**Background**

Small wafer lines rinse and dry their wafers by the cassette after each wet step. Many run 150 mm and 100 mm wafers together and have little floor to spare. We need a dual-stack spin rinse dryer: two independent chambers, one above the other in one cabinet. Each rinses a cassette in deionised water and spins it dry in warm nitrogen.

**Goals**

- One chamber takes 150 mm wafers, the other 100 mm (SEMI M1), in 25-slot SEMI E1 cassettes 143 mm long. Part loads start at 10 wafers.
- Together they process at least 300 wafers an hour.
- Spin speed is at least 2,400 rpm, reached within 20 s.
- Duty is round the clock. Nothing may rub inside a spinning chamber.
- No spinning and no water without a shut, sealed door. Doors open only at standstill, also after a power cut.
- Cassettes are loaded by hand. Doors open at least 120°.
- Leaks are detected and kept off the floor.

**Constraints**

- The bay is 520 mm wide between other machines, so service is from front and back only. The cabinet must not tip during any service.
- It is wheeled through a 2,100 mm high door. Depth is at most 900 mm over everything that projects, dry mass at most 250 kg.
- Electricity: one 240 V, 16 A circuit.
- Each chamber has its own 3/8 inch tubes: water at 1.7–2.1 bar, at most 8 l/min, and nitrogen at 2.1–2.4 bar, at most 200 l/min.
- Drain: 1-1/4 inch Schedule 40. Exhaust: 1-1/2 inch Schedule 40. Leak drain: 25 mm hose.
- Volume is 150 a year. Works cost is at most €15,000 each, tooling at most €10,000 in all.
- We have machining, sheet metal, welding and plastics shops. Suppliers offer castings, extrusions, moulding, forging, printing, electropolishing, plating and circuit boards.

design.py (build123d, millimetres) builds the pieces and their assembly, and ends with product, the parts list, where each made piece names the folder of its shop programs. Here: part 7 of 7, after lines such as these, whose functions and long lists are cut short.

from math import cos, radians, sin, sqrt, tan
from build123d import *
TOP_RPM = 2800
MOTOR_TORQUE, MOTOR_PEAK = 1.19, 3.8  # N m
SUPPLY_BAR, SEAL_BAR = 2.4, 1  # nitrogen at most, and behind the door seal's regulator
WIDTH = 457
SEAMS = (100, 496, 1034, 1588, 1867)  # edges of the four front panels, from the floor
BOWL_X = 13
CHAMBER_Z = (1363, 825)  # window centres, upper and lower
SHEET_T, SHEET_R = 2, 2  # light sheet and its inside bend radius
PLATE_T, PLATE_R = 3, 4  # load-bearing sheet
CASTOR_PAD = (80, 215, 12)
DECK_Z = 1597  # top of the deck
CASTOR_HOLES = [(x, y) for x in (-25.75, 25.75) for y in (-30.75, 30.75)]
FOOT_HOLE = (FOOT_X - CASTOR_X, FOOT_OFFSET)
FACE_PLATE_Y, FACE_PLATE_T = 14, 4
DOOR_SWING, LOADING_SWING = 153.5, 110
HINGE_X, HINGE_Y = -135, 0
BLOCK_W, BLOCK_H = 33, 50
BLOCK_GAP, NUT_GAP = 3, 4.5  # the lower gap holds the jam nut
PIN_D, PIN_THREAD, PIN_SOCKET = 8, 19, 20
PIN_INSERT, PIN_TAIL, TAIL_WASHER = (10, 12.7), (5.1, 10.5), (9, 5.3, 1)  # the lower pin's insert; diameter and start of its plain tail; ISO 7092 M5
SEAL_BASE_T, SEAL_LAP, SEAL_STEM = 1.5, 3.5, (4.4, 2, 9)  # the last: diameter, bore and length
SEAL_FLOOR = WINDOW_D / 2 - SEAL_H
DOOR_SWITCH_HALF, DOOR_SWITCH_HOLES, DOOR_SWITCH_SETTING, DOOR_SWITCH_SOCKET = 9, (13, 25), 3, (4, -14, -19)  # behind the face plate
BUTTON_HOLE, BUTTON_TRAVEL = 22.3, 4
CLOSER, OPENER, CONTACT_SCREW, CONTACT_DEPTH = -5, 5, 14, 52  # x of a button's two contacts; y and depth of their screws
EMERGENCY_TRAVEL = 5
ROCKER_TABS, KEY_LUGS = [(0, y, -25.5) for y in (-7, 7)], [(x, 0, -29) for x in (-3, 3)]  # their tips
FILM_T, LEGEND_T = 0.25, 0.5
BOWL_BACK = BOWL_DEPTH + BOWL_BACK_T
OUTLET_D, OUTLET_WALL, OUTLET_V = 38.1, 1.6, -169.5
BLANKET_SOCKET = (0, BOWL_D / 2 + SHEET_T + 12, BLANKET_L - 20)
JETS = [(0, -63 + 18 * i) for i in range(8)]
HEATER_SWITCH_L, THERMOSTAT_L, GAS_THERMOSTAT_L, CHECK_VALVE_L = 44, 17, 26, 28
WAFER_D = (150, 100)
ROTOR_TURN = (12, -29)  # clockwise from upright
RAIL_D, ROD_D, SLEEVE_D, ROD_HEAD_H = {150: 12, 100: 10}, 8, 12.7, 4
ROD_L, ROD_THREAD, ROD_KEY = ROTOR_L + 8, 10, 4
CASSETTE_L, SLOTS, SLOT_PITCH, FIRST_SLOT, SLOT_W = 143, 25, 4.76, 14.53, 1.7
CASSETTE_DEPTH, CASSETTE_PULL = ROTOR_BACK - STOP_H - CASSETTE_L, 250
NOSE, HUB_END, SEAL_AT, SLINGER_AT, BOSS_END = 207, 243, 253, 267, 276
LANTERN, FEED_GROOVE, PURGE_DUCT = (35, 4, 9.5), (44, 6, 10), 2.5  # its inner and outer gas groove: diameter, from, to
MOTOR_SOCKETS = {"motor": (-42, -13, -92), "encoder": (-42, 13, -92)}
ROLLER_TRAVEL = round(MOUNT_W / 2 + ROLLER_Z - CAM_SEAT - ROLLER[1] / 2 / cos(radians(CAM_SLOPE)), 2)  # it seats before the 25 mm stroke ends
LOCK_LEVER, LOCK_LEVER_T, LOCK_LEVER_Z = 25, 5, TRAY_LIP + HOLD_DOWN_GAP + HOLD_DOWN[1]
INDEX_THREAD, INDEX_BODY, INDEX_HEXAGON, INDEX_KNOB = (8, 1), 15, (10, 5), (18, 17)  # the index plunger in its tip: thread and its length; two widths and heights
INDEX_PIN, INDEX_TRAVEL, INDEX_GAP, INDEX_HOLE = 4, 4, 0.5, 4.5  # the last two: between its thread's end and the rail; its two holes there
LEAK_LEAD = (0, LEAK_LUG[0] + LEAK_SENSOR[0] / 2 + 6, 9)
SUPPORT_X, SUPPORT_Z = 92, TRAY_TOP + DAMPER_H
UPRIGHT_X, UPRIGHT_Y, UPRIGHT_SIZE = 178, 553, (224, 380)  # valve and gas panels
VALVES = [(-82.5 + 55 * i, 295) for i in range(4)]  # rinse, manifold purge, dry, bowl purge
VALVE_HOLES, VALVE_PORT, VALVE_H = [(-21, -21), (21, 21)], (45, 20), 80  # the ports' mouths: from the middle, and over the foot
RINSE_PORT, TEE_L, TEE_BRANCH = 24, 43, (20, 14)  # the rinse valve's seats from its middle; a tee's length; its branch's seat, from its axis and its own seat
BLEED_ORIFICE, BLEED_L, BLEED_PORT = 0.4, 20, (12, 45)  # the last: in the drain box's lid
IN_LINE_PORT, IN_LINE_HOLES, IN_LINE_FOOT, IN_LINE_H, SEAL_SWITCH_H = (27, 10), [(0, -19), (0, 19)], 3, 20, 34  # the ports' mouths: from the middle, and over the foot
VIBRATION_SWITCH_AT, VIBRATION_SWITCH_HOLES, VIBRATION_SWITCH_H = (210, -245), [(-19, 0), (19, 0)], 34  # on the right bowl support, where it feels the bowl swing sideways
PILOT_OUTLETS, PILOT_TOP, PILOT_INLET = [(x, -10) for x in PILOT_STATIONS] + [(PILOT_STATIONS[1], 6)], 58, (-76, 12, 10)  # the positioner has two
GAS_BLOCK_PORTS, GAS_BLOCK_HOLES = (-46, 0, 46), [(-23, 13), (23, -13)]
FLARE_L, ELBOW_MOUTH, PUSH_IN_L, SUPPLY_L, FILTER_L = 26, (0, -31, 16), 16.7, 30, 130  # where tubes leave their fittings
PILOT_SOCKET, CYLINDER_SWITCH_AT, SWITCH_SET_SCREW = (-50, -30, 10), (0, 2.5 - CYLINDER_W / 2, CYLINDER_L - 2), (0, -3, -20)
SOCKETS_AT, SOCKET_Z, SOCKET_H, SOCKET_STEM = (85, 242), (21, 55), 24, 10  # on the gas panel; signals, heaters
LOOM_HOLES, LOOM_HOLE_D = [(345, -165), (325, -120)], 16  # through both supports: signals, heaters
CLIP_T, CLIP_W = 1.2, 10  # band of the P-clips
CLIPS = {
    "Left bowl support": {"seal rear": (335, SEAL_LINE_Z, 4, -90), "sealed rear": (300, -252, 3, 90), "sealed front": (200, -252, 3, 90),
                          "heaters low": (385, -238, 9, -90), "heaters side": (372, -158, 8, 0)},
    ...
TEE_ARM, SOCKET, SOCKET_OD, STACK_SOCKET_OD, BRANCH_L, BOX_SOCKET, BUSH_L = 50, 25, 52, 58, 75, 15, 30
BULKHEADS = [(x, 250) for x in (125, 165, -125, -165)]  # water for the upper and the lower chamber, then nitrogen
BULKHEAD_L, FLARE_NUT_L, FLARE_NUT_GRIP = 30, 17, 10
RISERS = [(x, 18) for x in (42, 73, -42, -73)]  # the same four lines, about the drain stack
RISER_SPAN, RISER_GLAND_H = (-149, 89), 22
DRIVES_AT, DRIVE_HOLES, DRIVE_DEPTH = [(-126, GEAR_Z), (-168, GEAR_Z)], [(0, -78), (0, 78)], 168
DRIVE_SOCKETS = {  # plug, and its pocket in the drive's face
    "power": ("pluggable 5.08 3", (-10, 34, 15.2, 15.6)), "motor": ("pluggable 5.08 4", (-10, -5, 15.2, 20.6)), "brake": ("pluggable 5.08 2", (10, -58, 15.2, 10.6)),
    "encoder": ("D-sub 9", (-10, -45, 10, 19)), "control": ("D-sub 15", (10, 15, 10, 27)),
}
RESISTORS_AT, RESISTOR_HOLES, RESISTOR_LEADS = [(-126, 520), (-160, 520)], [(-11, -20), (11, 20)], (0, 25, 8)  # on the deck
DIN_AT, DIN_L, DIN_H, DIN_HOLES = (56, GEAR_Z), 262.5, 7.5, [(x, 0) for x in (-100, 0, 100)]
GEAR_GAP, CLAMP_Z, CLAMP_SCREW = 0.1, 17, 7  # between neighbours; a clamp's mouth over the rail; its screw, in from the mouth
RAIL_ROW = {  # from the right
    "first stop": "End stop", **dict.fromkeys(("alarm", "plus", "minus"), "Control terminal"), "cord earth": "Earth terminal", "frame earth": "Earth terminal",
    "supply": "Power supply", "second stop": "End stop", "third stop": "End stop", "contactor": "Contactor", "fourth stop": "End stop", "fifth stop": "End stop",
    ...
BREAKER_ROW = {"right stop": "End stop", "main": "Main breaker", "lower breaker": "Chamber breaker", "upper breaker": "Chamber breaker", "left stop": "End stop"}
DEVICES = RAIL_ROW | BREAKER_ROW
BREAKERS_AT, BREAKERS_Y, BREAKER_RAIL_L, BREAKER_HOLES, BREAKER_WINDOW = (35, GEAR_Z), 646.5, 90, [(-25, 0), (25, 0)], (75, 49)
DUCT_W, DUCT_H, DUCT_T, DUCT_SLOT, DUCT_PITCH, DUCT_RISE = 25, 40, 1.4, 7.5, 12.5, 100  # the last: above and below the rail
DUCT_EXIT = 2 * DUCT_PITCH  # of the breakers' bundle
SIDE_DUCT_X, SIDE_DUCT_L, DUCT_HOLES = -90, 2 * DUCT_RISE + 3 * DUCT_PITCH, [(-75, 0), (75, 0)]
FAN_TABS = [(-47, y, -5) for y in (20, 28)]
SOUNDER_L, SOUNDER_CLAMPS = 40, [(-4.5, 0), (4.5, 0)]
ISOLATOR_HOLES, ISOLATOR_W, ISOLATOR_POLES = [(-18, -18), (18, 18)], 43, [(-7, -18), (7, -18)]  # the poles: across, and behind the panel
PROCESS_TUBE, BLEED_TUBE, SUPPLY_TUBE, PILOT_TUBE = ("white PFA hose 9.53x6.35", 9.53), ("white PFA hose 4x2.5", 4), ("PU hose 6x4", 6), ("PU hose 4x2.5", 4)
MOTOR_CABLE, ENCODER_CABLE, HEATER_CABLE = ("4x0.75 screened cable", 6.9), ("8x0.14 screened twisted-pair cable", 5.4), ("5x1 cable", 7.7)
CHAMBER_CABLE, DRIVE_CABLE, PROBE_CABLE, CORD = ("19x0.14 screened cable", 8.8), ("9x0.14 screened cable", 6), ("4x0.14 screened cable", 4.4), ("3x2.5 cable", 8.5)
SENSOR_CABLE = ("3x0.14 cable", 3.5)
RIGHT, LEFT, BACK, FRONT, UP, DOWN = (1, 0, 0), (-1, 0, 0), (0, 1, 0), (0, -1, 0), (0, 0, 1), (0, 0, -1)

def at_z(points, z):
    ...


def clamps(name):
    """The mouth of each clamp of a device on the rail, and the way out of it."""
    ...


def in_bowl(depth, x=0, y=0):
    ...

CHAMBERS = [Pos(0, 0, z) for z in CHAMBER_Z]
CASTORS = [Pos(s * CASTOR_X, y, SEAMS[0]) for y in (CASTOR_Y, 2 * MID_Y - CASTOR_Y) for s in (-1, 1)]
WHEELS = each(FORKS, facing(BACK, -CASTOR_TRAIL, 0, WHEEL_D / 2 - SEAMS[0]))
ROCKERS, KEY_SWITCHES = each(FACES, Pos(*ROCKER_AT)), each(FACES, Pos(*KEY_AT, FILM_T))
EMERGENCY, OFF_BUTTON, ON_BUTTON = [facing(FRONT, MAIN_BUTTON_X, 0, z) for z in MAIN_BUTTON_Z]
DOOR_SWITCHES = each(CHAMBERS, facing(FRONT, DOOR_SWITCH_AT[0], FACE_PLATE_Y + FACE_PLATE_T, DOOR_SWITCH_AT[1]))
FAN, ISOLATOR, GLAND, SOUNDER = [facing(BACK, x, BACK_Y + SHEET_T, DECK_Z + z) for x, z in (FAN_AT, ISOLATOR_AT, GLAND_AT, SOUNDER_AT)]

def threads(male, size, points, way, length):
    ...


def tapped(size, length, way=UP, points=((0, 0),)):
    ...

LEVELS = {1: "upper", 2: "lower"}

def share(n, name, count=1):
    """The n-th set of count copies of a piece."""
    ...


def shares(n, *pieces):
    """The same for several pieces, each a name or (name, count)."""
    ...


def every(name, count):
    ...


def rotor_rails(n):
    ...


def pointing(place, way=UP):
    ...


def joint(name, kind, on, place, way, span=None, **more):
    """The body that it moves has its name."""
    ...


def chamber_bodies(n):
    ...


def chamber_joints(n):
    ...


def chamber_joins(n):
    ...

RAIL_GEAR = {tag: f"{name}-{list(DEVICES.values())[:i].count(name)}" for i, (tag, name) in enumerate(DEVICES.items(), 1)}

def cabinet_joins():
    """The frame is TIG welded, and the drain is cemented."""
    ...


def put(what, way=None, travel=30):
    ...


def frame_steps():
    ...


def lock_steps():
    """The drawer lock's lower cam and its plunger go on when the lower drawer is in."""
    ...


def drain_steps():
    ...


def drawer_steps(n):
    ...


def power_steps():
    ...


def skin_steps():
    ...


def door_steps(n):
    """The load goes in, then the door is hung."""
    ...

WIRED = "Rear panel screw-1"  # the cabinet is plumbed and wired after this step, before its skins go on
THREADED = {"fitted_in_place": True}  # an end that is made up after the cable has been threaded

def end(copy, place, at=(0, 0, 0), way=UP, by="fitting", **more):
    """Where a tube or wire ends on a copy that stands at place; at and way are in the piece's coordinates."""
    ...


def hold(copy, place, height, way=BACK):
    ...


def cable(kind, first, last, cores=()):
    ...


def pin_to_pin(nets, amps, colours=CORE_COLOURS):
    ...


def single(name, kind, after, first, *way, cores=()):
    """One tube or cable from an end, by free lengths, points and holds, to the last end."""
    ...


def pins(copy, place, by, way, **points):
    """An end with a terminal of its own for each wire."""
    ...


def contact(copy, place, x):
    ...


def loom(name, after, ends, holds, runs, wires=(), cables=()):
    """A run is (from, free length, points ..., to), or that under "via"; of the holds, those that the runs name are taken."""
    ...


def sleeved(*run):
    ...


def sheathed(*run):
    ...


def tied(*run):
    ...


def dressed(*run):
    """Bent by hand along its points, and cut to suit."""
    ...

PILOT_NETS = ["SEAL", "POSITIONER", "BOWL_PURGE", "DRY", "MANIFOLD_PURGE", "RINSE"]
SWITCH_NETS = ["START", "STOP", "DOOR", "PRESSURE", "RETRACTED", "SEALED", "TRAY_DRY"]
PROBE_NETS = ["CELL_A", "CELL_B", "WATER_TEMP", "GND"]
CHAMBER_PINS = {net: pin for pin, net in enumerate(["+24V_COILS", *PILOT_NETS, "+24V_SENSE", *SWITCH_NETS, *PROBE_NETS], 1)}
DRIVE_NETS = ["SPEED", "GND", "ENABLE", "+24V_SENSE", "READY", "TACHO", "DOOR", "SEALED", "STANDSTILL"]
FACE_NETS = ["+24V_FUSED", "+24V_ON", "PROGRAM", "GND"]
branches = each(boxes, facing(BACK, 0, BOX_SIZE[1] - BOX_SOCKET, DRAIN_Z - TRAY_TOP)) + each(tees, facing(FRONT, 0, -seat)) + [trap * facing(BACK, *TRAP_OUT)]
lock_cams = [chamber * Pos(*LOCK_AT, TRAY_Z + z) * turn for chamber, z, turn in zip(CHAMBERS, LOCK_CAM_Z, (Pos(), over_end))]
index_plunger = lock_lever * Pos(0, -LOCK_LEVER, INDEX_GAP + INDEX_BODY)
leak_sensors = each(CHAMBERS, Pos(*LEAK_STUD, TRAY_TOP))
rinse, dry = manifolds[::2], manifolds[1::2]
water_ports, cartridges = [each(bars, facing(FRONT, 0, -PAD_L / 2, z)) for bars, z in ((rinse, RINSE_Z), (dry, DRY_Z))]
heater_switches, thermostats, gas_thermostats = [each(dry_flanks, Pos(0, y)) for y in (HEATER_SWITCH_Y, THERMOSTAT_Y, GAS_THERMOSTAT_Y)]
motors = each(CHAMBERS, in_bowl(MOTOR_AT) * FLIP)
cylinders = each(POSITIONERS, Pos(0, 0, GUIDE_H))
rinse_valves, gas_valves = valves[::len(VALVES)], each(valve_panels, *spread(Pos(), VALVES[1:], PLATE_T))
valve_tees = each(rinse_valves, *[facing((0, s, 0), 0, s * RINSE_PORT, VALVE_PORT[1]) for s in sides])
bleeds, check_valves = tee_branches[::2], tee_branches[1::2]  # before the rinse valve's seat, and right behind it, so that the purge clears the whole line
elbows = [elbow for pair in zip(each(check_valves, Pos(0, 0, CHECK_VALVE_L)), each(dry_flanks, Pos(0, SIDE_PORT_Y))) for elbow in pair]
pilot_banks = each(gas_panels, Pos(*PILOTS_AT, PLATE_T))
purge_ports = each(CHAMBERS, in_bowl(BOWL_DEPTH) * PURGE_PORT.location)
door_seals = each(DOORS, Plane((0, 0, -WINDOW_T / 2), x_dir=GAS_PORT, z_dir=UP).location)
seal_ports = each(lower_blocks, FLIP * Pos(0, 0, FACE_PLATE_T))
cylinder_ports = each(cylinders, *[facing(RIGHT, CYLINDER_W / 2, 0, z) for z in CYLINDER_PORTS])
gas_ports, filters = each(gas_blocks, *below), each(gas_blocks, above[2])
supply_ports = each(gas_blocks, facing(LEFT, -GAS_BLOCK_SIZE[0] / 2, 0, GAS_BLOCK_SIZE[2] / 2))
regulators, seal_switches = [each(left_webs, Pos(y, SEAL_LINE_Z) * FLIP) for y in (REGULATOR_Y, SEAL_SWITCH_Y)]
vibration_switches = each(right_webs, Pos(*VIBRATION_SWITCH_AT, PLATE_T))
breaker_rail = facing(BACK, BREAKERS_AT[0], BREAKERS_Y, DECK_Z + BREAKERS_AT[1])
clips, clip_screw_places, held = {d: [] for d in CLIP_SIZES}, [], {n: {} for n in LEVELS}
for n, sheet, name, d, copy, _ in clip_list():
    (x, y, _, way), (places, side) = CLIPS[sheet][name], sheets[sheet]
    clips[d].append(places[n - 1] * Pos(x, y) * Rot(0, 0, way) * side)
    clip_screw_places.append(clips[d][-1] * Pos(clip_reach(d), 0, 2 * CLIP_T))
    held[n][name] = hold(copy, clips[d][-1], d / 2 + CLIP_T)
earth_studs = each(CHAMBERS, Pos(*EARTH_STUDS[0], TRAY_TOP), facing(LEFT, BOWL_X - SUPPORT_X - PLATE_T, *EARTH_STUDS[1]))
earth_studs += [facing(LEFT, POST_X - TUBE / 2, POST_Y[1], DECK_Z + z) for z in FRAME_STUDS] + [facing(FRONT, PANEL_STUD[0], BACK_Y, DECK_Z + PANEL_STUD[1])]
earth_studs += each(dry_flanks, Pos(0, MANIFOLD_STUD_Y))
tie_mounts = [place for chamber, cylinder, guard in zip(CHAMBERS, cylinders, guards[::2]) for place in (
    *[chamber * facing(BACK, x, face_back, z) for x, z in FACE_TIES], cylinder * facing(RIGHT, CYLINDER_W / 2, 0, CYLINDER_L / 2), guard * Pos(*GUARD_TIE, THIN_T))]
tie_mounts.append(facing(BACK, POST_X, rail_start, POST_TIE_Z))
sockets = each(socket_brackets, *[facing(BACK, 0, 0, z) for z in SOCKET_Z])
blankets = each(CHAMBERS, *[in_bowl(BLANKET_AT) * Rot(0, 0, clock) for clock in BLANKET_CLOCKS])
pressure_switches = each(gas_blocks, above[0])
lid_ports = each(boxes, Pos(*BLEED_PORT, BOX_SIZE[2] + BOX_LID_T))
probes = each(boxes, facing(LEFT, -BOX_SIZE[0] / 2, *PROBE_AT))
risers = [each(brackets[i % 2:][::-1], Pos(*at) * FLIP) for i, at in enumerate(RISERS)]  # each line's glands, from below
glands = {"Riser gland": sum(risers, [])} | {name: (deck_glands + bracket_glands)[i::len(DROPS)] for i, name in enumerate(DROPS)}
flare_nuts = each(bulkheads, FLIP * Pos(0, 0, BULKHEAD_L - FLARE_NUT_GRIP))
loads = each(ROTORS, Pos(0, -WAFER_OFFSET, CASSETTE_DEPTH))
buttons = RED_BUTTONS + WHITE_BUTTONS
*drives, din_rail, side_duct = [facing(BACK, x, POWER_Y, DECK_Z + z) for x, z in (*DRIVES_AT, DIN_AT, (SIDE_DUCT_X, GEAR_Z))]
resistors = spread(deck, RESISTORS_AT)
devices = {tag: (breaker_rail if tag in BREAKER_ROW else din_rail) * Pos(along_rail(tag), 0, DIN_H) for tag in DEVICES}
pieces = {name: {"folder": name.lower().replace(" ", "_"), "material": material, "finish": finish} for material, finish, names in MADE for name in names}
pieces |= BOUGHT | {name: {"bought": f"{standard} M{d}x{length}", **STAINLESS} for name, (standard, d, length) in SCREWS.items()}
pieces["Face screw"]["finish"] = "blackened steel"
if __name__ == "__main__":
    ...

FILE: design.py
    for name, planned in {
        "Castor pad": tapped(12, CASTOR_PAD[2], UP, [FOOT_HOLE]) + tapped(8, CASTOR_PAD[2], UP, CASTOR_HOLES),
        "Upper hinge pin": threads(True, PIN_D, [(0, 0, -PIN_THREAD)], UP, PIN_THREAD - 2.5),
        "Lower hinge pin": threads(True, PIN_D, [(0, 0, -PIN_TAIL[1])], UP, PIN_TAIL[1] + NUT_GAP - 0.2),
        "Upper hinge block": tapped(PIN_D, PIN_THREAD + 4, BACK, [(0, -BLOCK_H / 2, FACE_PLATE_Y - HINGE_Y)]),
        "Lock lever": tapped(INDEX_THREAD, LOCK_LEVER_T, UP, [(0, -LOCK_LEVER)]),
        "Retaining rod": threads(True, ROD_D, [(0, 0, ROD_L)], DOWN, ROD_THREAD),
    }.items():
        pieces[name]["threads"] = planned

    def both(name, *values):
        return {f"{level} {name}": value for level, value in zip(LEVELS.values(), values * 2)}

    def button(k, x):
        return contact(f"Button contacts-{k}", buttons[k - 1], x)

    def gland(k, name="Riser gland"):
        return hold(f"{name}-{k}", glands[name][k - 1], RISER_GLAND_H / 2, UP)

    def tie(k, way):
        return {"tie": f"Tie mount-{k}", "at": (tie_mounts[k - 1] * Pos(0, 0, 6)).position, "along": pointing(tie_mounts[k - 1], way)}

    def earth(k, out):
        return end(f"Earth stud-{k}", earth_studs[k - 1], (0, 0, 0.8), out, "ring M6", row=pointing(earth_studs[k - 1]))

    def chamber_hoses(n):
        i, title, fitted = n - 1, LEVELS[n].title(), f"Upright screw-{4 * n}"

        def via(*points):
            return [(x, y, CHAMBER_Z[i] + z) for x, y, z in points]

        def fitting(name, places, number, length):
            return end(f"{name}-{number}", places[number - 1], (0, 0, length))

        def supply(line, *way):
            """From a bulkhead through the glands of its riser."""
            first = sum(map(len, risers[:line])) + 1
            lower, *upper = [gland(first + k) for k in range(len(risers[line]))]
            return [fitting("Flare nut", flare_nuts, line + 1, FLARE_NUT_L), *way, lower, *[item for higher in upper for item in (544, higher)]]

        reach, z = VALVE_PORT
        water = [fitting("Valve tee", valve_tees, k, TEE_L) for k in (2 * n - 1, 2 * n)] + [fitting("Rinse valve", rinse_valves, n, VALVE_H)]
        inlets, outlets, pilots = [[first] + [end(f"Process valve-{k + 1}", gas_valves[k], at, way) for k in range(3 * i, 3 * n)]
                                   for first, at, way in zip(water, ((0, -reach, z), (0, reach, z), (0, 0, VALVE_H)), (FRONT, BACK, UP))]
        regulator, switch = [[end(f"{name}-{n}", places[i], (way[0] * IN_LINE_PORT[0], 0, IN_LINE_PORT[1]), way) for way in (LEFT, RIGHT)]
                             for name, places in (("Seal regulator", regulators), ("Seal pressure switch", seal_switches))]
        seal, retract, *commands, extend = [end(f"Pilot bank-{n}", pilot_banks[i], at) for at in at_z(PILOT_OUTLETS, PILOT_TOP)]
        purge_elbow, dry_elbow = [end(f"Manifold elbow-{k + 1}", elbows[k], ELBOW_MOUTH, FRONT) for k in (2 * i, 2 * i + 1)]
        rod_side, cap_side = [fitting("Cylinder fitting", cylinder_ports, k, PUSH_IN_L) for k in (2 * n - 1, 2 * n)]
        duties = ("rinse", "manifold purge", "dry", "bowl purge")
        (water_x, low), (gas_x, _) = BULKHEADS[i::2]
        lines = [
            ("water supply", PROCESS_TUBE, WIRED, *supply(i, 310, (water_x - 5, 620, low + 50)), (285, 275)[i], inlets[0]),
            ("nitrogen supply", PROCESS_TUBE, WIRED, *supply(i + 2, 325, (gas_x + 5, 620, low + 50)), 565,
             *via((BOWL_X + RISERS[i + 2][0] - 10, 650, 30), (-108, 608, 105)), fitting("Gas filter", filters, n, FILTER_L)),
            *[(f"{duties[k]} feed", PROCESS_TUBE, fitted, fitting("Gas fitting", gas_ports, 3 * n + 1 - k, FLARE_L), 400,
               *via((-105, UPRIGHT_Y + GAS_BLOCK_PORTS[-k] - 3, -215), (110, UPRIGHT_Y - VALVES[k][0] + 5, -200)), held[n][f"feed {k}"], 88, inlets[k])
              for k in (1, 2, 3)],
            ("rinse line", PROCESS_TUBE, fitted, outlets[0], 420, *via((150, 575, 150), (112, 430, 138)), fitting("Water fitting", water_ports, n, FLARE_L)),
            ("manifold purge line", PROCESS_TUBE, fitted, outlets[1], 165, *via((123, 608, 110)), purge_elbow),
            ("water bleed", BLEED_TUBE, fitted, fitting("Bleed fitting", bleeds, n, BLEED_L), 300, *via((88, 605, -70), (80, 500, -135), (45, 440, -145)),
             fitting("Lid fitting", lid_ports, n, BLEED_L)),
            ("dry line", PROCESS_TUBE, fitted, outlets[2], 320, *via((160, 470, 112), (152, 350, 78)), dry_elbow),
            ("bowl purge line", PROCESS_TUBE, fitted, outlets[3], 255, *via((128, 440, 92), (78, 365, 88)), fitting("Purge fitting", purge_ports, n, FLARE_L)),
            ("pilot supply", SUPPLY_TUBE, fitted, fitting("Supply fitting", supply_ports, n, SUPPLY_L), 218, *via((-162, 385, -30)),
             end(f"Pilot bank-{n}", pilot_banks[i], PILOT_INLET, LEFT)),
            ("positioner up", PILOT_TUBE, fitted, retract, 115, rod_side),
            ("positioner down", PILOT_TUBE, fitted, extend, 125, cap_side),
            ("seal regulator feed", PILOT_TUBE, fitted, seal, 320, *via((-92, 465, -5), (-90, 420, -150)), held[n]["seal rear"], 59, regulator[0]),
            ("seal switch feed", PILOT_TUBE, fitted, regulator[1], 61.5, switch[0]),
            ("door seal line", PILOT_TUBE, fitted, switch[1], 100, fitting("Seal fitting", seal_ports, n, PUSH_IN_L)),
        ]
        # The four process valves' pilot tubes cross over the motor in one tied bundle.
        firsts, lasts = [[f"{duty} {side}" for duty in duties] for side in ("pilot", "valve")]
        bundle = loom(f"{title} pilot tubes", fitted, dict(zip(firsts + lasts, commands[::-1] + pilots)),
                      {name: {"at": at, "along": RIGHT} for name, at in zip(("gather", "fork"), via((-50, 540, 12), (0, 540, 12)))},
                      [*[(first, length, "gather") for first, length in zip(firsts, (71, 69, 73, 81))], tied("gather", 50, "fork"),
                       *[("fork", length, last) for last, length in zip(lasts, (148, 108, 98, 128))]],
                      cables=[cable(PILOT_TUBE, *pair) for pair in zip(firsts, lasts)])
        return [single(f"{title} {name}", *line) for name, *line in lines] + [bundle]

    def chamber_looms(n):
        i, title, fitted = n - 1, LEVELS[n].title(), f"Upright screw-{4 * n}"

        def via(*points):
            return [(x, y, CHAMBER_Z[i] + z) for x, y, z in points]

        def across(hole):
            return via(*[(BOWL_X + x, *hole) for x in (-SUPPORT_X - 20, -SUPPORT_X, 0, SUPPORT_X, SUPPORT_X + 16)])

        def leads(name, places, length, pitch=5):
            return end(f"{name}-{n}", places[i], (0, 0, length), by="lead", row=pointing(places[i], RIGHT), pitch=pitch)

        def blanket(k):
            return end(f"Blanket heater-{k}", blankets[k - 1], BLANKET_SOCKET, by="Deutsch 2", row=pointing(blankets[k - 1], RIGHT)) | THREADED

        def cores(nets, amps):
            return [[net, str(CHAMBER_PINS[net]), *rest] for net, _, *rest in pin_to_pin(nets, amps)]

        def signal(net, to, colour, amps=0.02):
            return [net, f"socket.{CHAMBER_PINS[net]}", to, f"AWG24 {colour}", amps]

        signals = loom(f"{title} signal loom", fitted, {
            "socket": end(f"Signal socket-{n}", sockets[2 * i], (0, 0, -SOCKET_STEM), DOWN, "solder",
                          pins={str(k + 1): (sockets[2 * i] * Pos(3 * (k % 5 - 2), 3 * (k // 5 - 1.5), -SOCKET_STEM)).position for k in range(len(CHAMBER_PINS))}),
            "pilots": end(f"Pilot bank-{n}", pilot_banks[i], PILOT_SOCKET, FRONT, "M12 8"),
            "pressure": pins(f"Pressure switch-{n}", pressure_switches[i], "spade 6.3", UP, a=(-5, 0, 47), b=(5, 0, 47)),
            "stop": button(n, OPENER), "start": button(n + 3, CLOSER),
            "door": end(f"Door switch-{n}", DOOR_SWITCHES[i], DOOR_SWITCH_SOCKET, FRONT, "M8 3"),
            "vibration": leads("Vibration switch", vibration_switches, VIBRATION_SWITCH_H, 1.6),
            "seal": leads("Seal pressure switch", seal_switches, SEAL_SWITCH_H, 1.6), "leak": end(f"Leak sensor-{n}", leak_sensors[i], LEAK_LEAD, BACK, "lead"),
            "reed": end(f"Cylinder switch-{n}", cylinders[i], CYLINDER_SWITCH_AT, by="lead", row=RIGHT, pitch=1.6),
            "probe": end(f"Resistivity probe-{n}", probes[i], (0, 0, 45), by="lead"),
        }, {**held[n], "face low": tie(4 * n - 3, BACK), "face high": tie(4 * n - 2, BACK), "cylinder": tie(4 * n - 1, RIGHT), "guard": tie(4 * n, RIGHT)}, [
            ("socket", 90, "signals rear"), sleeved("signals rear", 135, *via((-170, 635, -220)), "signals middle"), sleeved("signals middle", 102, "signals front"),
            ("signals front", 90, *via((-170, 453, -215)), "pilots low"), ("pilots low", 95, "pilots high"), ("pilots high", 45, "pilots"),
            ("pilots high", 150, *via((-150, 450, -35), (-145, 485, 0)), "pressure"),
            ("pilots high", 149, "guard"), ("guard", 149, *via((-34, 435, 10), (-20, 424, 52)), "cylinder"), ("cylinder", 130, *via((-8, 480, 85), (5, 470, 118)), "reed"),
            ("signals front", 150, *via((-150, 445, -245), (-105, 438, -275)), "probe"),
            sleeved("signals front", 500, *via((-160, 420, -215)), *across(LOOM_HOLES[0]), *via((122, 315, -195)), "switches rear"),
            ("switches rear", 100, "vibration"), sleeved("switches rear", 148, "switches front"), ("switches front", 85, "start"), ("switches front", 110, "stop"),
            ("switches front", 138, "face low", 90, "face high", 112, "door"),
            ("signals front", 225, *via((-140, 400, -245)), "sealed rear", 101, "sealed front", 100, "seal"), ("signals front", 155, *via((-165, 420, -265)), "leak"),
        ], [
            signal("+24V_COILS", "pilots.7", "red", 0.25), *[signal(net, f"pilots.{pin}", "blue", 0.05) for pin, net in enumerate(PILOT_NETS, 1)],
            signal("+24V_SENSE", "pressure.a", "red"), signal("+24V_SENSE", "start.a", "red"),
            *[["+24V_SENSE", a, b, "AWG24 red", 0.02] for a, b in (("pressure.a", "reed.1"), ("start.a", "stop.a"), ("stop.a", "door.1"))],
            *[signal(net, to, "white") for net, to in zip(SWITCH_NETS, ("start.b", "stop.b", "door.2", "pressure.b", "reed.2", "seal.2"))],
            ["DOOR_2", "door.3", "vibration.1", "AWG24 white", 0.02], ["STEADY", "vibration.2", "seal.1", "AWG24 white", 0.02],
        ], [cable(PROBE_CABLE, "socket", "probe", cores(PROBE_NETS, 0.001)), cable(SENSOR_CABLE, "socket", "leak", cores(["GND", "+24V_COILS", "TRAY_DRY"], 0.02))])

        # No live metal lies open in the wet bay: the socket's back is potted, and two leads that meet share a sealed splice
        heaters = loom(f"{title} heater loom", fitted, {
            "socket": end(f"Heater socket-{n}", sockets[2 * i + 1], (0, 0, -SOCKET_STEM), DOWN, "solder",
                          pins={str(k + 1): (sockets[2 * i + 1] * Rot(0, 0, 72 * k) * Pos(5, 0, -SOCKET_STEM)).position for k in range(5)}),
            "pressure": leads("Heater pressure switch", heater_switches, HEATER_SWITCH_L), "right": blanket(2 * n - 1), "left": blanket(2 * n),
            "thermostat": leads("Gas thermostat", gas_thermostats, GAS_THERMOSTAT_L), "cut-out": leads("Thermostat", thermostats, THERMOSTAT_L),
            "cartridge": end(f"Cartridge heater-{n}", cartridges[i], (0, 0, 18), by="lead", row=RIGHT, pitch=5),
            "base": earth(2 * n - 1, BACK), "bowl": earth(2 * n, (-0.8, -0.6, 0)), "manifold": earth(n + 7, LEFT),
        }, {**held[n], "split": {"at": across(LOOM_HOLES[1])[-1], "along": RIGHT}}, [
            sleeved("socket", 170, "heaters down", 76, "heaters rear", 146, "heaters front"), ("heaters rear", 100, "base"),
            sleeved("heaters front", 145, "heaters low"),  # slack, for the bowl floats on its dampers
            ("heaters low", 105, "bowl"), sleeved("heaters low", 110, *via((-98, 360, -215)), "heaters side"), ("heaters side", 160, "left"),
            sleeved("heaters side", 305, *via((-102, 358, -124)), *across(LOOM_HOLES[1])[:-1], "split"),
            ("split", 95, "right"), ("split", 80, "heaters top"), ("heaters top", 150, *via((140, 315, 15)), "cartridge"),
            ("heaters top", 260, *via((114, 325, 20), (122, 298, 100)), "heaters last"),
            *[("heaters last", length, to) for to, length in (("manifold", 105), ("pressure", 75), ("cut-out", 135), ("thermostat", 170))],
        ], [[net, a, b, f"1 mm2 {colour} silicone", amps] for net, a, b, colour, amps in (
            ("L_GAS", "socket.1", "pressure.1", "brown", 1.6), ("L_GAS_1", "pressure.2", "thermostat.1", "brown", 1.6),
            ("L_GAS_2", "thermostat.2", "cut-out.1", "brown", 1.6), ("L_GAS_3", "cut-out.2", "cartridge.1", "brown", 1.6), ("N", "cartridge.2", "socket.2", "blue", 1.6),
            ("L_BOWL", "socket.4", "left.1", "black", 1.2), ("L_BOWL", "socket.4", "right.1", "black", 1.2),
            ("N", "left.2", "socket.5", "blue", 1.2), ("N", "right.2", "socket.5", "blue", 1.2),
            ("PE", "socket.3", "base.1", "green-yellow", 0), ("PE", "socket.3", "bowl.1", "green-yellow", 0), ("PE", "bowl.1", "manifold.1", "green-yellow", 0))])
        return [signals, heaters]

    def over_deck(*points):
        return [(x, y, DECK_Z + z) for x, y, z in points]

    def clamp(key):
        """key: a device on the rail and one of its clamps."""
        tag, name = key.rsplit(" ", 1)
        return end(RAIL_GEAR[tag], devices[tag], *clamps(DEVICES[tag])[name], "ferrule")

    def drive_plug(n, name):
        by, (x, y, _, _) = DRIVE_SOCKETS[name]
        return end(f"Motor drive-{n}", drives[n - 1], (x, y, DRIVE_DEPTH), UP, by, row=DOWN)

    def board_plug(n, ref):
        return {"board": f"Control board-{n}", "ref": ref}

    def drop(n, name):
        """The glands of a chamber's cable, from the deck down."""
        return [gland(1, name)] if n == 1 else [gland(2, name), 543, gland(3, name)]

    def chamber_cables(n):
        i, level, title, closed = n - 1, LEVELS[n], LEVELS[n].title(), f"Face screw-{2 * n}"

        def via(*points):
            return [(x, y, CHAMBER_Z[i] + z) for x, y, z in points]

        def motor_plug(name, by):
            return end(f"Motor case-{n}", motors[i], MOTOR_SOCKETS[name], LEFT, by)

        terminals = {str(pin): clamp(f"{level} {line} 2") for pin, line in enumerate(("gas", "neutral", "earth", "bowl"), 1)}
        heater_cores = pin_to_pin(["L_GAS", "N", "PE", "L_BOWL"], 2.4, ["brown", "blue", "green-yellow", "black"]) + [["N", "2", "5", "grey", 2.4]]
        return [
            single(f"{title} motor cable", MOTOR_CABLE, WIRED, drive_plug(n, "motor") | THREADED, (210, 200)[i], *drop(n, "Motor gland"), (390, 365)[i],
                   *via((-112, 590, -30)), motor_plug("motor", "M12 power 4"), cores=pin_to_pin(["U", "V", "W", "PE"], 2.8, ["brown", "black", "grey", "green-yellow"])),
            single(f"{title} encoder cable", ENCODER_CABLE, WIRED, drive_plug(n, "encoder") | THREADED, (205, 185)[i], *drop(n, "Encoder gland"), (365, 345)[i],
                   *via((-95, 612, -45)), motor_plug("encoder", "M12 8"), cores=pin_to_pin(["ENCODER_0V", "ENCODER_5V", "A+", "A-", "B+", "B-", "Z+", "Z-"], 0.1)),
            single(f"{title} heater cable", HEATER_CABLE, WIRED, terminals["2"] | {"pins": {pin: item["at"] for pin, item in terminals.items()}}, 145,
                   held[1][f"{level} heaters 1"], 55, held[1][f"{level} heaters 2"], (135, 140)[i], *drop(n, "Heater gland"), 195,
                   end(f"Heater socket-{n}", sockets[2 * i + 1], (0, 0, SOCKET_H), by="M23 6"), cores=heater_cores),
            loom(f"{title} brake leads", WIRED, {
                "drive": drive_plug(n, "brake"), "resistor": end(f"Brake resistor-{n}", resistors[i], RESISTOR_LEADS, BACK, "lead", row=RIGHT, pitch=6),
            }, {}, [("drive", 105, "resistor")], [[net, f"drive.{pin}", f"resistor.{pin}", "1 mm2 white silicone", 0.7] for pin, net in enumerate(("DC+", "BRAKE"), 1)]),
            loom(f"{title} face leads", closed, {
                "board": board_plug(n, "J4"), "rocker": pins(f"Rocker housing-{n}", ROCKERS[i], "spade 4.8", DOWN, **dict(zip("ab", ROCKER_TABS))),
                "key": pins(f"Key switch-{n}", KEY_SWITCHES[i], "solder", DOWN, **dict(zip("ab", KEY_LUGS))),
            }, {}, [("board", 90, "rocker"), ("board", 85, "key")],
                [[net, f"board.{pin}", *wire] for pin, (net, wire) in enumerate(zip(FACE_NETS, (
                    ("rocker.a", "AWG22 red", 0.5), ("rocker.b", "AWG22 orange", 0.5), ("key.a", "AWG22 white", 0.001), ("key.b", "AWG22 black", 0.001))), 1)]),
            loom(f"{title} display ribbon", closed, {"board": board_plug(n, "J5") | {"exit": FRONT}, "display": {"board": f"Display board-{n}", "ref": "J1", "exit": DOWN}},
                 {}, [("board", 90, "display")], cables=[{"kind": "ribbon 10-way", "from": "board", "to": "display", "amps": 0.4}]),
        ]

    def control_cables():
        """Each controller's cables to its drive and its drawer pass the power plate on the left."""
        ends, holds, cables = {}, dict(held[1]), []
        runs = [("lower chamber", 78.5, "controls side"), ("lower drive", 145, "controls side"), tied("controls side", 124, "controls front", 70.5, "controls rear"),
                ("upper chamber", 255, *over_deck((-145, 335, 60)), "controls front"),
                ("upper drive", 312, *over_deck((-60, 330, 60), (-165, 352, 42)), "controls front")]
        for n, level in LEVELS.items():
            board, socket, command, drive = [f"{level} {name}" for name in ("board", "socket", "command", "input")]
            ends |= {board: board_plug(n, "J2"), command: board_plug(n, "J3"), drive: drive_plug(n, "control"),
                     socket: end(f"Signal socket-{n}", sockets[2 * n - 2], (0, 0, SOCKET_H), by="M23 19") | THREADED}
            holds |= {item["by"]: item for item in drop(n, "Control gland")[::2]}
            down = [item["by"] if isinstance(item, dict) else item for item in drop(n, "Control gland")]
            runs += [(board, 70, f"{level} chamber"), (command, 68, f"{level} drive"),
                     ("controls rear", 260, *over_deck(((-175, 612, 66), (-150, 612, 62))[n - 1]), *down, 195, socket),
                     ("controls rear", (325, 265)[n - 1], *over_deck((-206, 590, 90), ((-180, 660, 135), (-200, 640, 115))[n - 1]), drive)]
            cables += [cable(CHAMBER_CABLE, board, socket, pin_to_pin(CHAMBER_PINS, 0.25)), cable(DRIVE_CABLE, command, drive, pin_to_pin(DRIVE_NETS, 0.02))]
        return loom("Control cables", WIRED, ends, holds, runs, cables=cables)

    def wire(net, first, last, size, amps):
        colour = {"L": "brown", "N": "blue", "PE": "green-yellow", "GND": "white"}.get(net.split("_")[0], "violet")
        return [net, *[key if "." in key else f"{key}.1" for key in (first, last)], f"{size} mm2 {colour}", amps]

    def inlet_loom():
        """Cord, isolator, earth bonds, fan and sounder; these wires stay outside the ducts."""
        def isolator(s):
            return pins("Isolator body-1", ISOLATOR * Pos(0, s * ISOLATOR_W / 2, -SHEET_T), "ferrule", (0, s, 0),
                        **{pole: (x, 0, z) for pole, (x, z) in zip("LN", ISOLATOR_POLES)})

        landings = ["cord earth 2", "frame earth 2", "main 2", "main 4", "plus 2", "minus 2", "plus 4", "alarm 4"]
        return loom("Inlet loom", WIRED, {
            "cord": {"by": "open", "at": (GLAND * Pos(0, 0, 45)).position, "out": FRONT},
            "strip": {"by": "strip", "at": (GLAND * Pos(0, 0, -40)).position, "along": FRONT},
            "in": isolator(-1), "out": isolator(1), "fan": pins("Fan-1", FAN * Pos(0, 0, -SHEET_T), "spade 2.8", LEFT, **dict(zip("12", FAN_TABS))),
            "sounder": pins("Sounder-1", SOUNDER, "ferrule", DOWN, **dict(zip("12", at_z(SOUNDER_CLAMPS, -SOUNDER_L)))),
            "frame": earth(5, RIGHT), "bond": earth(6, RIGHT), "panel": earth(7, FRONT), **{key: clamp(key) for key in landings},
        }, {**held[1], "gland": hold("Cable gland-1", GLAND, 15, UP), "fork": {"at": (GLAND * Pos(0, 0, -55)).position, "along": FRONT}}, [
            ("cord", 30, "gland", 55, "strip"), sheathed("strip", 15, "fork"), sheathed("fork", 120, *over_deck((140, 645, 100)), "in"),
            ("fork", 160, "inlet rear"),  # earth lets go last
            sleeved("fan", 52, "fan left", 72, "fan right", 62, "panel high"), sheathed("out", 85, "panel high"), sheathed("panel high", 82, "panel low"),
            sheathed("panel low", 200, *over_deck((85, 650, 50)), "inlet rear"), tied("inlet rear", 101, "inlet front"),  # slack, to take the panel off
            ("inlet rear", 135, "frame"), ("inlet rear", 115, "bond"), ("inlet rear", 170, "panel"), sleeved("sounder", 120, *over_deck((-55, 660, 205)), "fan left"),
            *[("inlet rear", 215, *over_deck((120, 570, 15), (70, 650, 35)), key) if "main" in key else ("inlet front", 145, key) for key in landings],
        ], [
            *[wire(net, a, b, 2.5, 13) for net, a, b in (("L", "strip.L", "in.L"), ("N", "strip.N", "in.N"), ("L_ON", "out.L", "main 2"), ("N_ON", "out.N", "main 4"))],
            *[wire("PE", a, b, 2.5, 0) for a, b in (("strip.PE", "cord earth 2"), ("frame earth 2", "frame"), ("bond", "panel"))],
            ["+24V", "plus 2.1", "fan.1", "AWG24 red", 0.1], ["GND", "minus 2.1", "fan.2", "AWG24 black", 0.1],
            ["+24V", "plus 4.1", "sounder.1", "AWG24 red", 0.02], ["ALARM", "alarm 4.1", "sounder.2", "AWG24 violet", 0.02],
        ], [cable(CORD, "cord", "strip", [[net, net, net, colour, amps] for net, colour, amps in (("L", "brown", 13), ("N", "blue", 13), ("PE", "green-yellow", 0))])])

    def panel_wiring():
        """The white button pulls the contactor in, which then holds itself until the red button or the emergency stop opens.
        Two wires in one clamp share a twin ferrule; each earth wire has a clamp of its own."""
        wires = [wire(*row) for row in (
            ("L_MAIN", "main 1", "contactor 1", 2.5, 13), ("N_MAIN", "main 3", "contactor 3", 2.5, 13),
            ("L_MAIN", "contactor 1", "supply L", 2.5, 0.3), ("N_MAIN", "contactor 3", "supply N", 2.5, 0.3),
            ("L_RUN", "contactor 2", "lower breaker 2", 2.5, 13), ("L_RUN", "lower breaker 2", "upper breaker 2", 2.5, 6.5),
            ("PE", "cord earth 1", "upper earth 1", 1.5, 0), ("PE", "frame earth 1", "lower earth 1", 1.5, 0),
            ("+24V", "supply +2", "plus 1", 0.5, 1.1), ("GND", "supply -2", "minus 1", 0.5, 0.1), ("+24V", "plus 3", "contactor 5", 0.5, 1),
            *[(*link, 0.5, 0.2) for link in (
                ("+24V", "supply +1", "emergency.b"), ("SAFE", "emergency.a", "off.b"), ("HOLD", "off.a", "on.b"), ("HOLD", "on.b", "contactor 14"),
                ("COIL", "on.a", "contactor 13"), ("COIL", "contactor 13", "contactor A1"), ("GND", "contactor A2", "supply -2"))])]
        ends = {"emergency": contact("Emergency contacts-1", EMERGENCY * Pos(0, 0, LEGEND_T), OPENER), "off": button(3, OPENER), "on": button(6, CLOSER)}
        runs = [sleeved("front", 123, "buttons rear", 108, "buttons front"), sleeved("front", 100, "controllers"),
                ("buttons front", 90, "on"), sleeved("buttons front", 120, "post"), ("post", 85, "off"), ("post", 135, "emergency")]
        for n, level in LEVELS.items():
            ends |= {f"{level} board": board_plug(n, "J1"), f"{level} feed": drive_plug(n, "power")}
            runs.append(sleeved(f"{level} board", 72, f"{level} power", (182, 107)[n - 1], "controllers"))
            wires += [wire(net, source, f"{level} board.{pin}", 0.5, amps) for net, source, pin, amps in (
                ("+24V_RUN>+24V", "contactor 6", 1, 0.5), ("GND", "supply -1", 2, 0.5), ("ALARM", "alarm 2", 6, 0.02))]
            wires += [wire(net, "contactor 4" if a is None else f"{level} {a}", f"{level} {b}", *rest) for net, a, b, *rest in (
                ("L_CHAMBER", "bowl relay 1", "feed.1", 1.5, 2.5), ("N", None, "neutral 1", 1.5, 6.5), ("N", "neutral 3", "feed.2", 1.5, 2.5), ("PE", "earth 3", "feed.3", 1.5, 0),
                ("L_CHAMBER", "breaker 1", "gas relay 1", 1.5, 6.5), ("L_CHAMBER", "gas relay 1", "bowl relay 1", 1.5, 4.9),
                ("L_GAS", "gas relay 2", "gas 1", 1.5, 1.6), ("L_BOWL", "bowl relay 2", "bowl 1", 1.5, 2.4),
                ("+24V_COILS", "board.3", "gas relay A1", 0.5, 0.03), ("+24V_COILS", "gas relay A1", "bowl relay A1", 0.5, 0.015),
                ("GAS_HEAT", "board.4", "gas relay A2", 0.5, 0.015), ("BOWL_HEAT", "board.5", "bowl relay A2", 0.5, 0.015))]

        def on_plate(x, y, z=DUCT_H / 2):
            return (din_rail * Pos(x, y, z)).position

        # A clamp's wires enter the duct through the nearest slot; they part from the bundle at every second one.
        holds, forks, side = {**held[1], "post": tie(9, BACK)}, {-1: set(), 1: set()}, DIN_AT[0] - SIDE_DUCT_X
        landings = sorted({point.split(".")[0] for row in wires for point in row[1:3]} - set(ends))
        ends |= {key: clamp(key) for key in landings}
        for key in [key for key in landings if key.rsplit(" ", 1)[0] in RAIL_ROW]:
            x, y, z = Plane(din_rail).to_local_coords(ends[key]["at"])
            s, slot = (1 if y > 0 else -1), round(x / DUCT_PITCH)
            k = slot // 2 * 2 + 2
            forks[s].add(k)
            holds[f"fork {s} {k}"] = {"at": on_plate(min(k * DUCT_PITCH, side), s * DUCT_RISE), "along": RIGHT}
            runs.append(dressed(key, on_plate(slot * DUCT_PITCH, s * (DUCT_RISE - DUCT_W), z), on_plate(slot * DUCT_PITCH, s * DUCT_RISE), f"fork {s} {k}"))
        low, high = [[f"fork {s} {k}" for k in sorted(forks[s])] for s in (-1, 1)]
        runs += [sleeved("front", 130, *over_deck((206, 400, 20)), low[0]), dressed(*low) | {"in": "Rail duct-1"}, dressed(*high[:-1]) | {"in": "Rail duct-2"},
                 dressed(*high[-2:]), dressed(low[-1], on_plate(side, -DUCT_RISE), on_plate(side, DUCT_RISE, DUCT_H / 4), high[-2]) | {"in": "Side duct-1"}]
        for level, drive in zip(LEVELS.values(), drives):
            x, y, _, _ = DRIVE_SOCKETS["power"][1]
            corners = [(x, DUCT_RISE, DUCT_H / 2), (x, DUCT_RISE, DRIVE_DEPTH + 38), (x, y, DRIVE_DEPTH + 38)]
            runs.append(dressed(high[-1], *[(drive * Pos(corner)).position for corner in corners], f"{level} feed") | {"cover": "ties"})

        # One tied bundle leaves the upper duct over an air gap, and goes back and round the bracket to the breakers.
        _, rise, d, _ = CLIPS["Breaker bracket"]["breakers"]
        flank, height = BREAKER_RAIL_L / 2 + 12, DIN_H + CLAMP_Z

        def on_bracket(x, y, z=-PLATE_T - CLIP_T - d / 2):
            return (breaker_rail * Pos(x, y, z)).position

        holds |= {"flank": {"at": on_bracket(flank, rise, height), "along": BACK}, "under": {"at": on_bracket(flank - 12, -rise, height), "along": RIGHT}}
        runs += [dressed("fork 1 2", on_plate(DUCT_EXIT, rise), on_bracket(DUCT_EXIT + BREAKERS_AT[0] - DIN_AT[0], rise), "breakers",
                         on_bracket(flank, rise), "flank") | {"cover": "ties"},
                 dressed("flank", on_bracket(flank, -rise, height), "under")]
        for key in [key for key in landings if key.rsplit(" ", 1)[0] in BREAKER_ROW]:
            x, y, _ = Plane(breaker_rail).to_local_coords(ends[key]["at"])
            runs.append(dressed(key, on_bracket(x, rise, height), "flank") if y > 0 else dressed(key, on_bracket(x, -rise, height), "under"))
        return loom("Panel wiring", WIRED, ends, holds, runs, wires)

    def chamber_flows(i):
        """The passages between the tubes: rinse manifold, drain, gas block, nitrogen manifold, drive boss, and through hinge and door into the seal."""
        return [{"of": fluid, "bar": bar, "in": inlet.position, "out": outlet.position, "bore": bore} for fluid, bar, inlet, outlet, bore in (
            ("water", 2, water_ports[i] * Pos(0, 0, FLARE_L - 2), rinse[i] * Pos(*JETS[-1], -9), 1),
            ("water", 0, CHAMBERS[i] * in_bowl(BOWL_BACK, 0, OUTLET_V), branches[-1] * Pos(0, 0, BRANCH_L - 5), 25),
            ("nitrogen", SUPPLY_BAR, filters[i] * Pos(0, 0, FILTER_L - 2), gas_ports[3 * i] * Pos(0, 0, FLARE_L - 2), 5),
            ("nitrogen", SUPPLY_BAR, elbows[2 * i + 1] * Pos(ELBOW_MOUTH) * Pos(0, 2), dry[i] * Pos(*JETS[-1], 1), 1),
            ("nitrogen", 0, purge_ports[i] * Pos(0, 0, -8), CHAMBERS[i] * in_bowl(SEAL_AT + sum(FEED_GROOVE[1:]) / 2, 0, LANTERN[0] / 2 - 1), 1),
            ("nitrogen", SEAL_BAR, seal_ports[i] * Pos(0, 0, PUSH_IN_L - 2), door_seals[i] * Pos(SEAL_FLOOR + SEAL_BASE_T, 0), 1.5))]

    product = {
        "name": "Dual-stack spin rinse dryer",
        "yearly": 150,
        "pieces": pieces,
        "bodies": {
            # The bowls float on their dampers, and the drawers, once unbolted, slide out to their stops; both count as cabinet
            "cabinet": [], **chamber_bodies(1), **chamber_bodies(2),
            "power off": ["Red button-3"], "power on": ["White button-3"], "emergency stop": ["Emergency head-1"], "isolator": ["Isolator knob-1"],
            "drawer lock": shares(1, "Lock rod", ("Lock cam", 2), "Lock lever", "Cam washer", "Cam screw", "Index plunger", "Index nut"), "index pin": ["Index pin-1"],
            **{f"castor {i}": share(i, "Castor fork") for i in range(1, 5)}, **{f"wheel {i}": share(i, "Castor wheel") for i in range(1, 5)},
        },
        "joins": cabinet_joins() + chamber_joins(1) + chamber_joins(2),
        "joints": [
            *chamber_joints(1), *chamber_joints(2),
            joint("power off", "slide", "cabinet", OFF_BUTTON, DOWN, (0, BUTTON_TRAVEL)),
            joint("power on", "slide", "cabinet", ON_BUTTON, DOWN, (0, BUTTON_TRAVEL)),
            joint("emergency stop", "slide", "cabinet", EMERGENCY, DOWN, (0, EMERGENCY_TRAVEL), holds_by=["Emergency barrel-1", "Emergency head-1"]),
            joint("isolator", "hinge", "cabinet", ISOLATOR, DOWN, (0, 90), holds_by=["Isolator body-1", "Isolator knob-1"]),
            # At 0 it frees the upper drawer, at 180 the lower one, and between them neither. At both ends its sprung pin drops into the rail, and is pulled up to turn it
            joint("drawer lock", "hinge", "cabinet", lock_cams[0], UP, (0, 180), holds_by=["Index pin-1", "Hold down rail-1"], after={"index pin": INDEX_TRAVEL}),
            joint("index pin", "slide", "drawer lock", index_plunger, UP, (0, INDEX_TRAVEL)),
            *[joint(f"castor {i}", "hinge", "cabinet", place, UP) for i, place in enumerate(CASTORS, 1)],
            *[joint(f"wheel {i}", "hinge", f"castor {i}", place, UP) for i, place in enumerate(WHEELS, 1)],
        ],
        "stops": [stop for n, level in LEVELS.items() for stop in (
            {"joint": f"{level} door", "at": 0, "between": shares(n, "Magnet striker", "Door magnet")},
            {"joint": f"{level} door", "at": DOOR_SWING, "between": [f"Door-{n}", f"{level.title()} chamber panel-1"]},
            {"joint": f"{level} positioner", "at": ROLLER_TRAVEL, "between": shares(n, "Roller outer ring", "Stop cam")},
            {"joint": f"{level} cassette", "at": 0, "between": [f"{level.title()} cassette-1", f"Cassette stop-{2 * n}"]},
        )] + [{"joint": "drawer lock", "at": turn, "between": ["Lock lever-1", "Hold down rail-1"]} for turn in (0, 180)],
        "followers": [{"joint": f"{level} door switch", "between": shares(n, "Switch plunger", "Handle"), "toward": 1} for n, level in LEVELS.items()],
        "drives": [drive for n, level in LEVELS.items() for drive in (
            {"joint": f"{level} rotor", "by": shares(n, "Motor case", "Motor shaft"), "rated": MOTOR_TORQUE, "peak": MOTOR_PEAK, "speed": 6 * TOP_RPM, "brake": False},
            # The cylinder's push at 2.1 and 2.4 bar; it pulls back with 87 N
            {"joint": f"{level} positioner", "by": shares(n, "Cylinder body", "Cylinder rod"), "rated": 103, "peak": 118, "speed": 100, "brake": False},
        )],
        "tools": [{"on": f"{level.title()} rotor plate-1", "at": (load * Pos(0, 0, CASSETTE_L / 2)).position, "payload_kg": kg}
                  for level, load, kg in zip(LEVELS.values(), loads, (1.5, 0.8))],
        # Supplies
        #   240 V, 13 A: 3 x 2.5 cord, isolator, C16 main breaker with earth leakage trip; then the 24 V supply, and through the contactor a C10 breaker a chamber
        #   24 V, 1.5 A (1.3 drawn): fan, sounder and stop circuit directly, the controllers through the contactor's third pole; on each board a 1 A fuse and the rocker switch
        #   5 V, 1 A: from each control board's regulator, and by the ribbon to its display board
        # Each chamber              driven or read by                          reached by
        #   motor, 375 W            its drive, 2.5 A from the breaker          motor cable; the drive takes speed and enable from J3, in the control cables
        #   encoder                 the drive                                  encoder cable
        #   brake resistor          the drive                                  brake leads
        #   gas heater, 1.6 A       gas relay, its pressure switch,            heater cable, heater loom; the relay from J1, in the panel wiring
        #                           gas thermostat and cut-out
        #   two blankets, 2.4 A     bowl relay, their own thermostats          the same
        #   six pilots, 0.25 A      transistors on J2, fused 0.5 A             control cables, signal loom
        #   start, stop, nitrogen   opto inputs on J2, fused 0.2 A             the same
        #   positioner's switch     opto input on J2                           the same
        #   door switch, contact 1  opto input; first channel of the safe stop the same
        #   contact 2, in series    opto input; second channel, the drive's    the same
        #   with the vibration and  enable, and the rinse pilot's gate
        #   the seal's switches
        #   leak sensor             opto input; the rinse pilot's other gate   the same
        #   resistivity probe       bridge and thermistor input on J2          the same
        #   the shared sounder      transistor on J1                           panel wiring, inlet loom
        # The emergency stop and the off and on buttons work the contactor's coil, by the panel wiring; the fan hangs on the inlet loom. When the contactor drops,
        # the heaters go off, all process valves shut, and the door seals inflate through their normally open pilots, which holds the doors. A drive that loses its
        # mains, its enable or a channel of its safe stop lives on the rotor's energy and ramps it down into the brake resistor: 2.7 kJ in 20 s. Only its standstill
        # output lets the seal be vented. Manifold purge and dry valve never open together.
        "harnesses": [harness for n in LEVELS for harness in chamber_hoses(n) + chamber_looms(n) + chamber_cables(n)] + [control_cables(), inlet_loom(), panel_wiring()],
        "order": [*frame_steps(), *drain_steps(), *drawer_steps(2), *lock_steps(), *drawer_steps(1), *power_steps(), *skin_steps(),
                  *door_steps(2), *door_steps(1), put("Program key-1", FRONT)],
        "show": [
            {"move": both("start", BUTTON_TRAVEL), "seconds": 0.2},
            {"move": both("start", 0), "seconds": 0.2},
            {"move": both("rotor", *[1440 - turn for turn in ROTOR_TURN]), "seconds": 2.4},
            {"move": both("positioner", ROLLER_TRAVEL), "seconds": 0.3},
            {"move": both("door", LOADING_SWING), "seconds": 1},
            {"move": both("cassette", CASSETTE_PULL), "seconds": 0.9},
            {"move": both("cassette", 0), "seconds": 0.8},
            {"move": both("door", 0), "seconds": 0.8},
        ],
        "spec": {
            "size": [WIDTH, None, SEAMS[4]],
            "grams": 215000,
            "volts": 240, "watts": 3000, "rpm": TOP_RPM, "bar": SUPPLY_BAR, "wafer": WAFER_D[0], "range_c": [20, 80],
            "hot": {**dict.fromkeys(every("Blanket heater", 4), 80), **dict.fromkeys(every("Cartridge heater", 2), 200)},  # the sheaths, at the half power that gives gas of 80 C
            "flows": [flow for i in range(len(CHAMBERS)) for flow in chamber_flows(i)],
            "loads": [load for n, level in LEVELS.items() for load in (
                {"joint": f"{level} rotor", "newton_metres": MOTOR_PEAK}, *[{"in": copy, "bar": SUPPLY_BAR} for copy in shares(n, "Gas block", "Rinse manifold")])],
            "meets": ["deionised water", "nitrogen"],
            "wetted": [copy for n, level in LEVELS.items() for copy in shares(1, f"{level.title()} rotor ring", f"{level.title()} rotor plate") + rotor_rails(n) + shares(
                n, "Bowl shell", "Bowl back", "Mouth ring", "Trough", "Trough end", "Drain tube", "Drive boss", ("Manifold pad", 2), ("Manifold gasket", 2),
                "Rinse manifold", ("Nozzle", len(JETS)), "Nitrogen manifold", "Window", "Door seal", "Shaft seal", "Spindle shaft", "Rotor hub", "Rotor retainer",
                "Rotor bolt", ("Cassette stop", 2), ("Retaining rod", 2), ("Rod head", 2), ("Rod sleeve", 2), ("Rod nut", 2))],  # the chambers only
            "mates": [["Upper wafer-1", "wafer 150"], ["Lower wafer-1", "wafer 100"], ["Upper cassette-1", "wafer slots 150"], ["Lower cassette-1", "wafer slots 100"],
                      *[[union, "3/8 inch tube union"] for union in every("Bulkhead", 4)],
                      ["Drain branch-5", "1-1/4 inch Schedule 40 pipe"], ["Exhaust pipe-1", "1-1/2 inch Schedule 40 pipe"]],
        },
    }
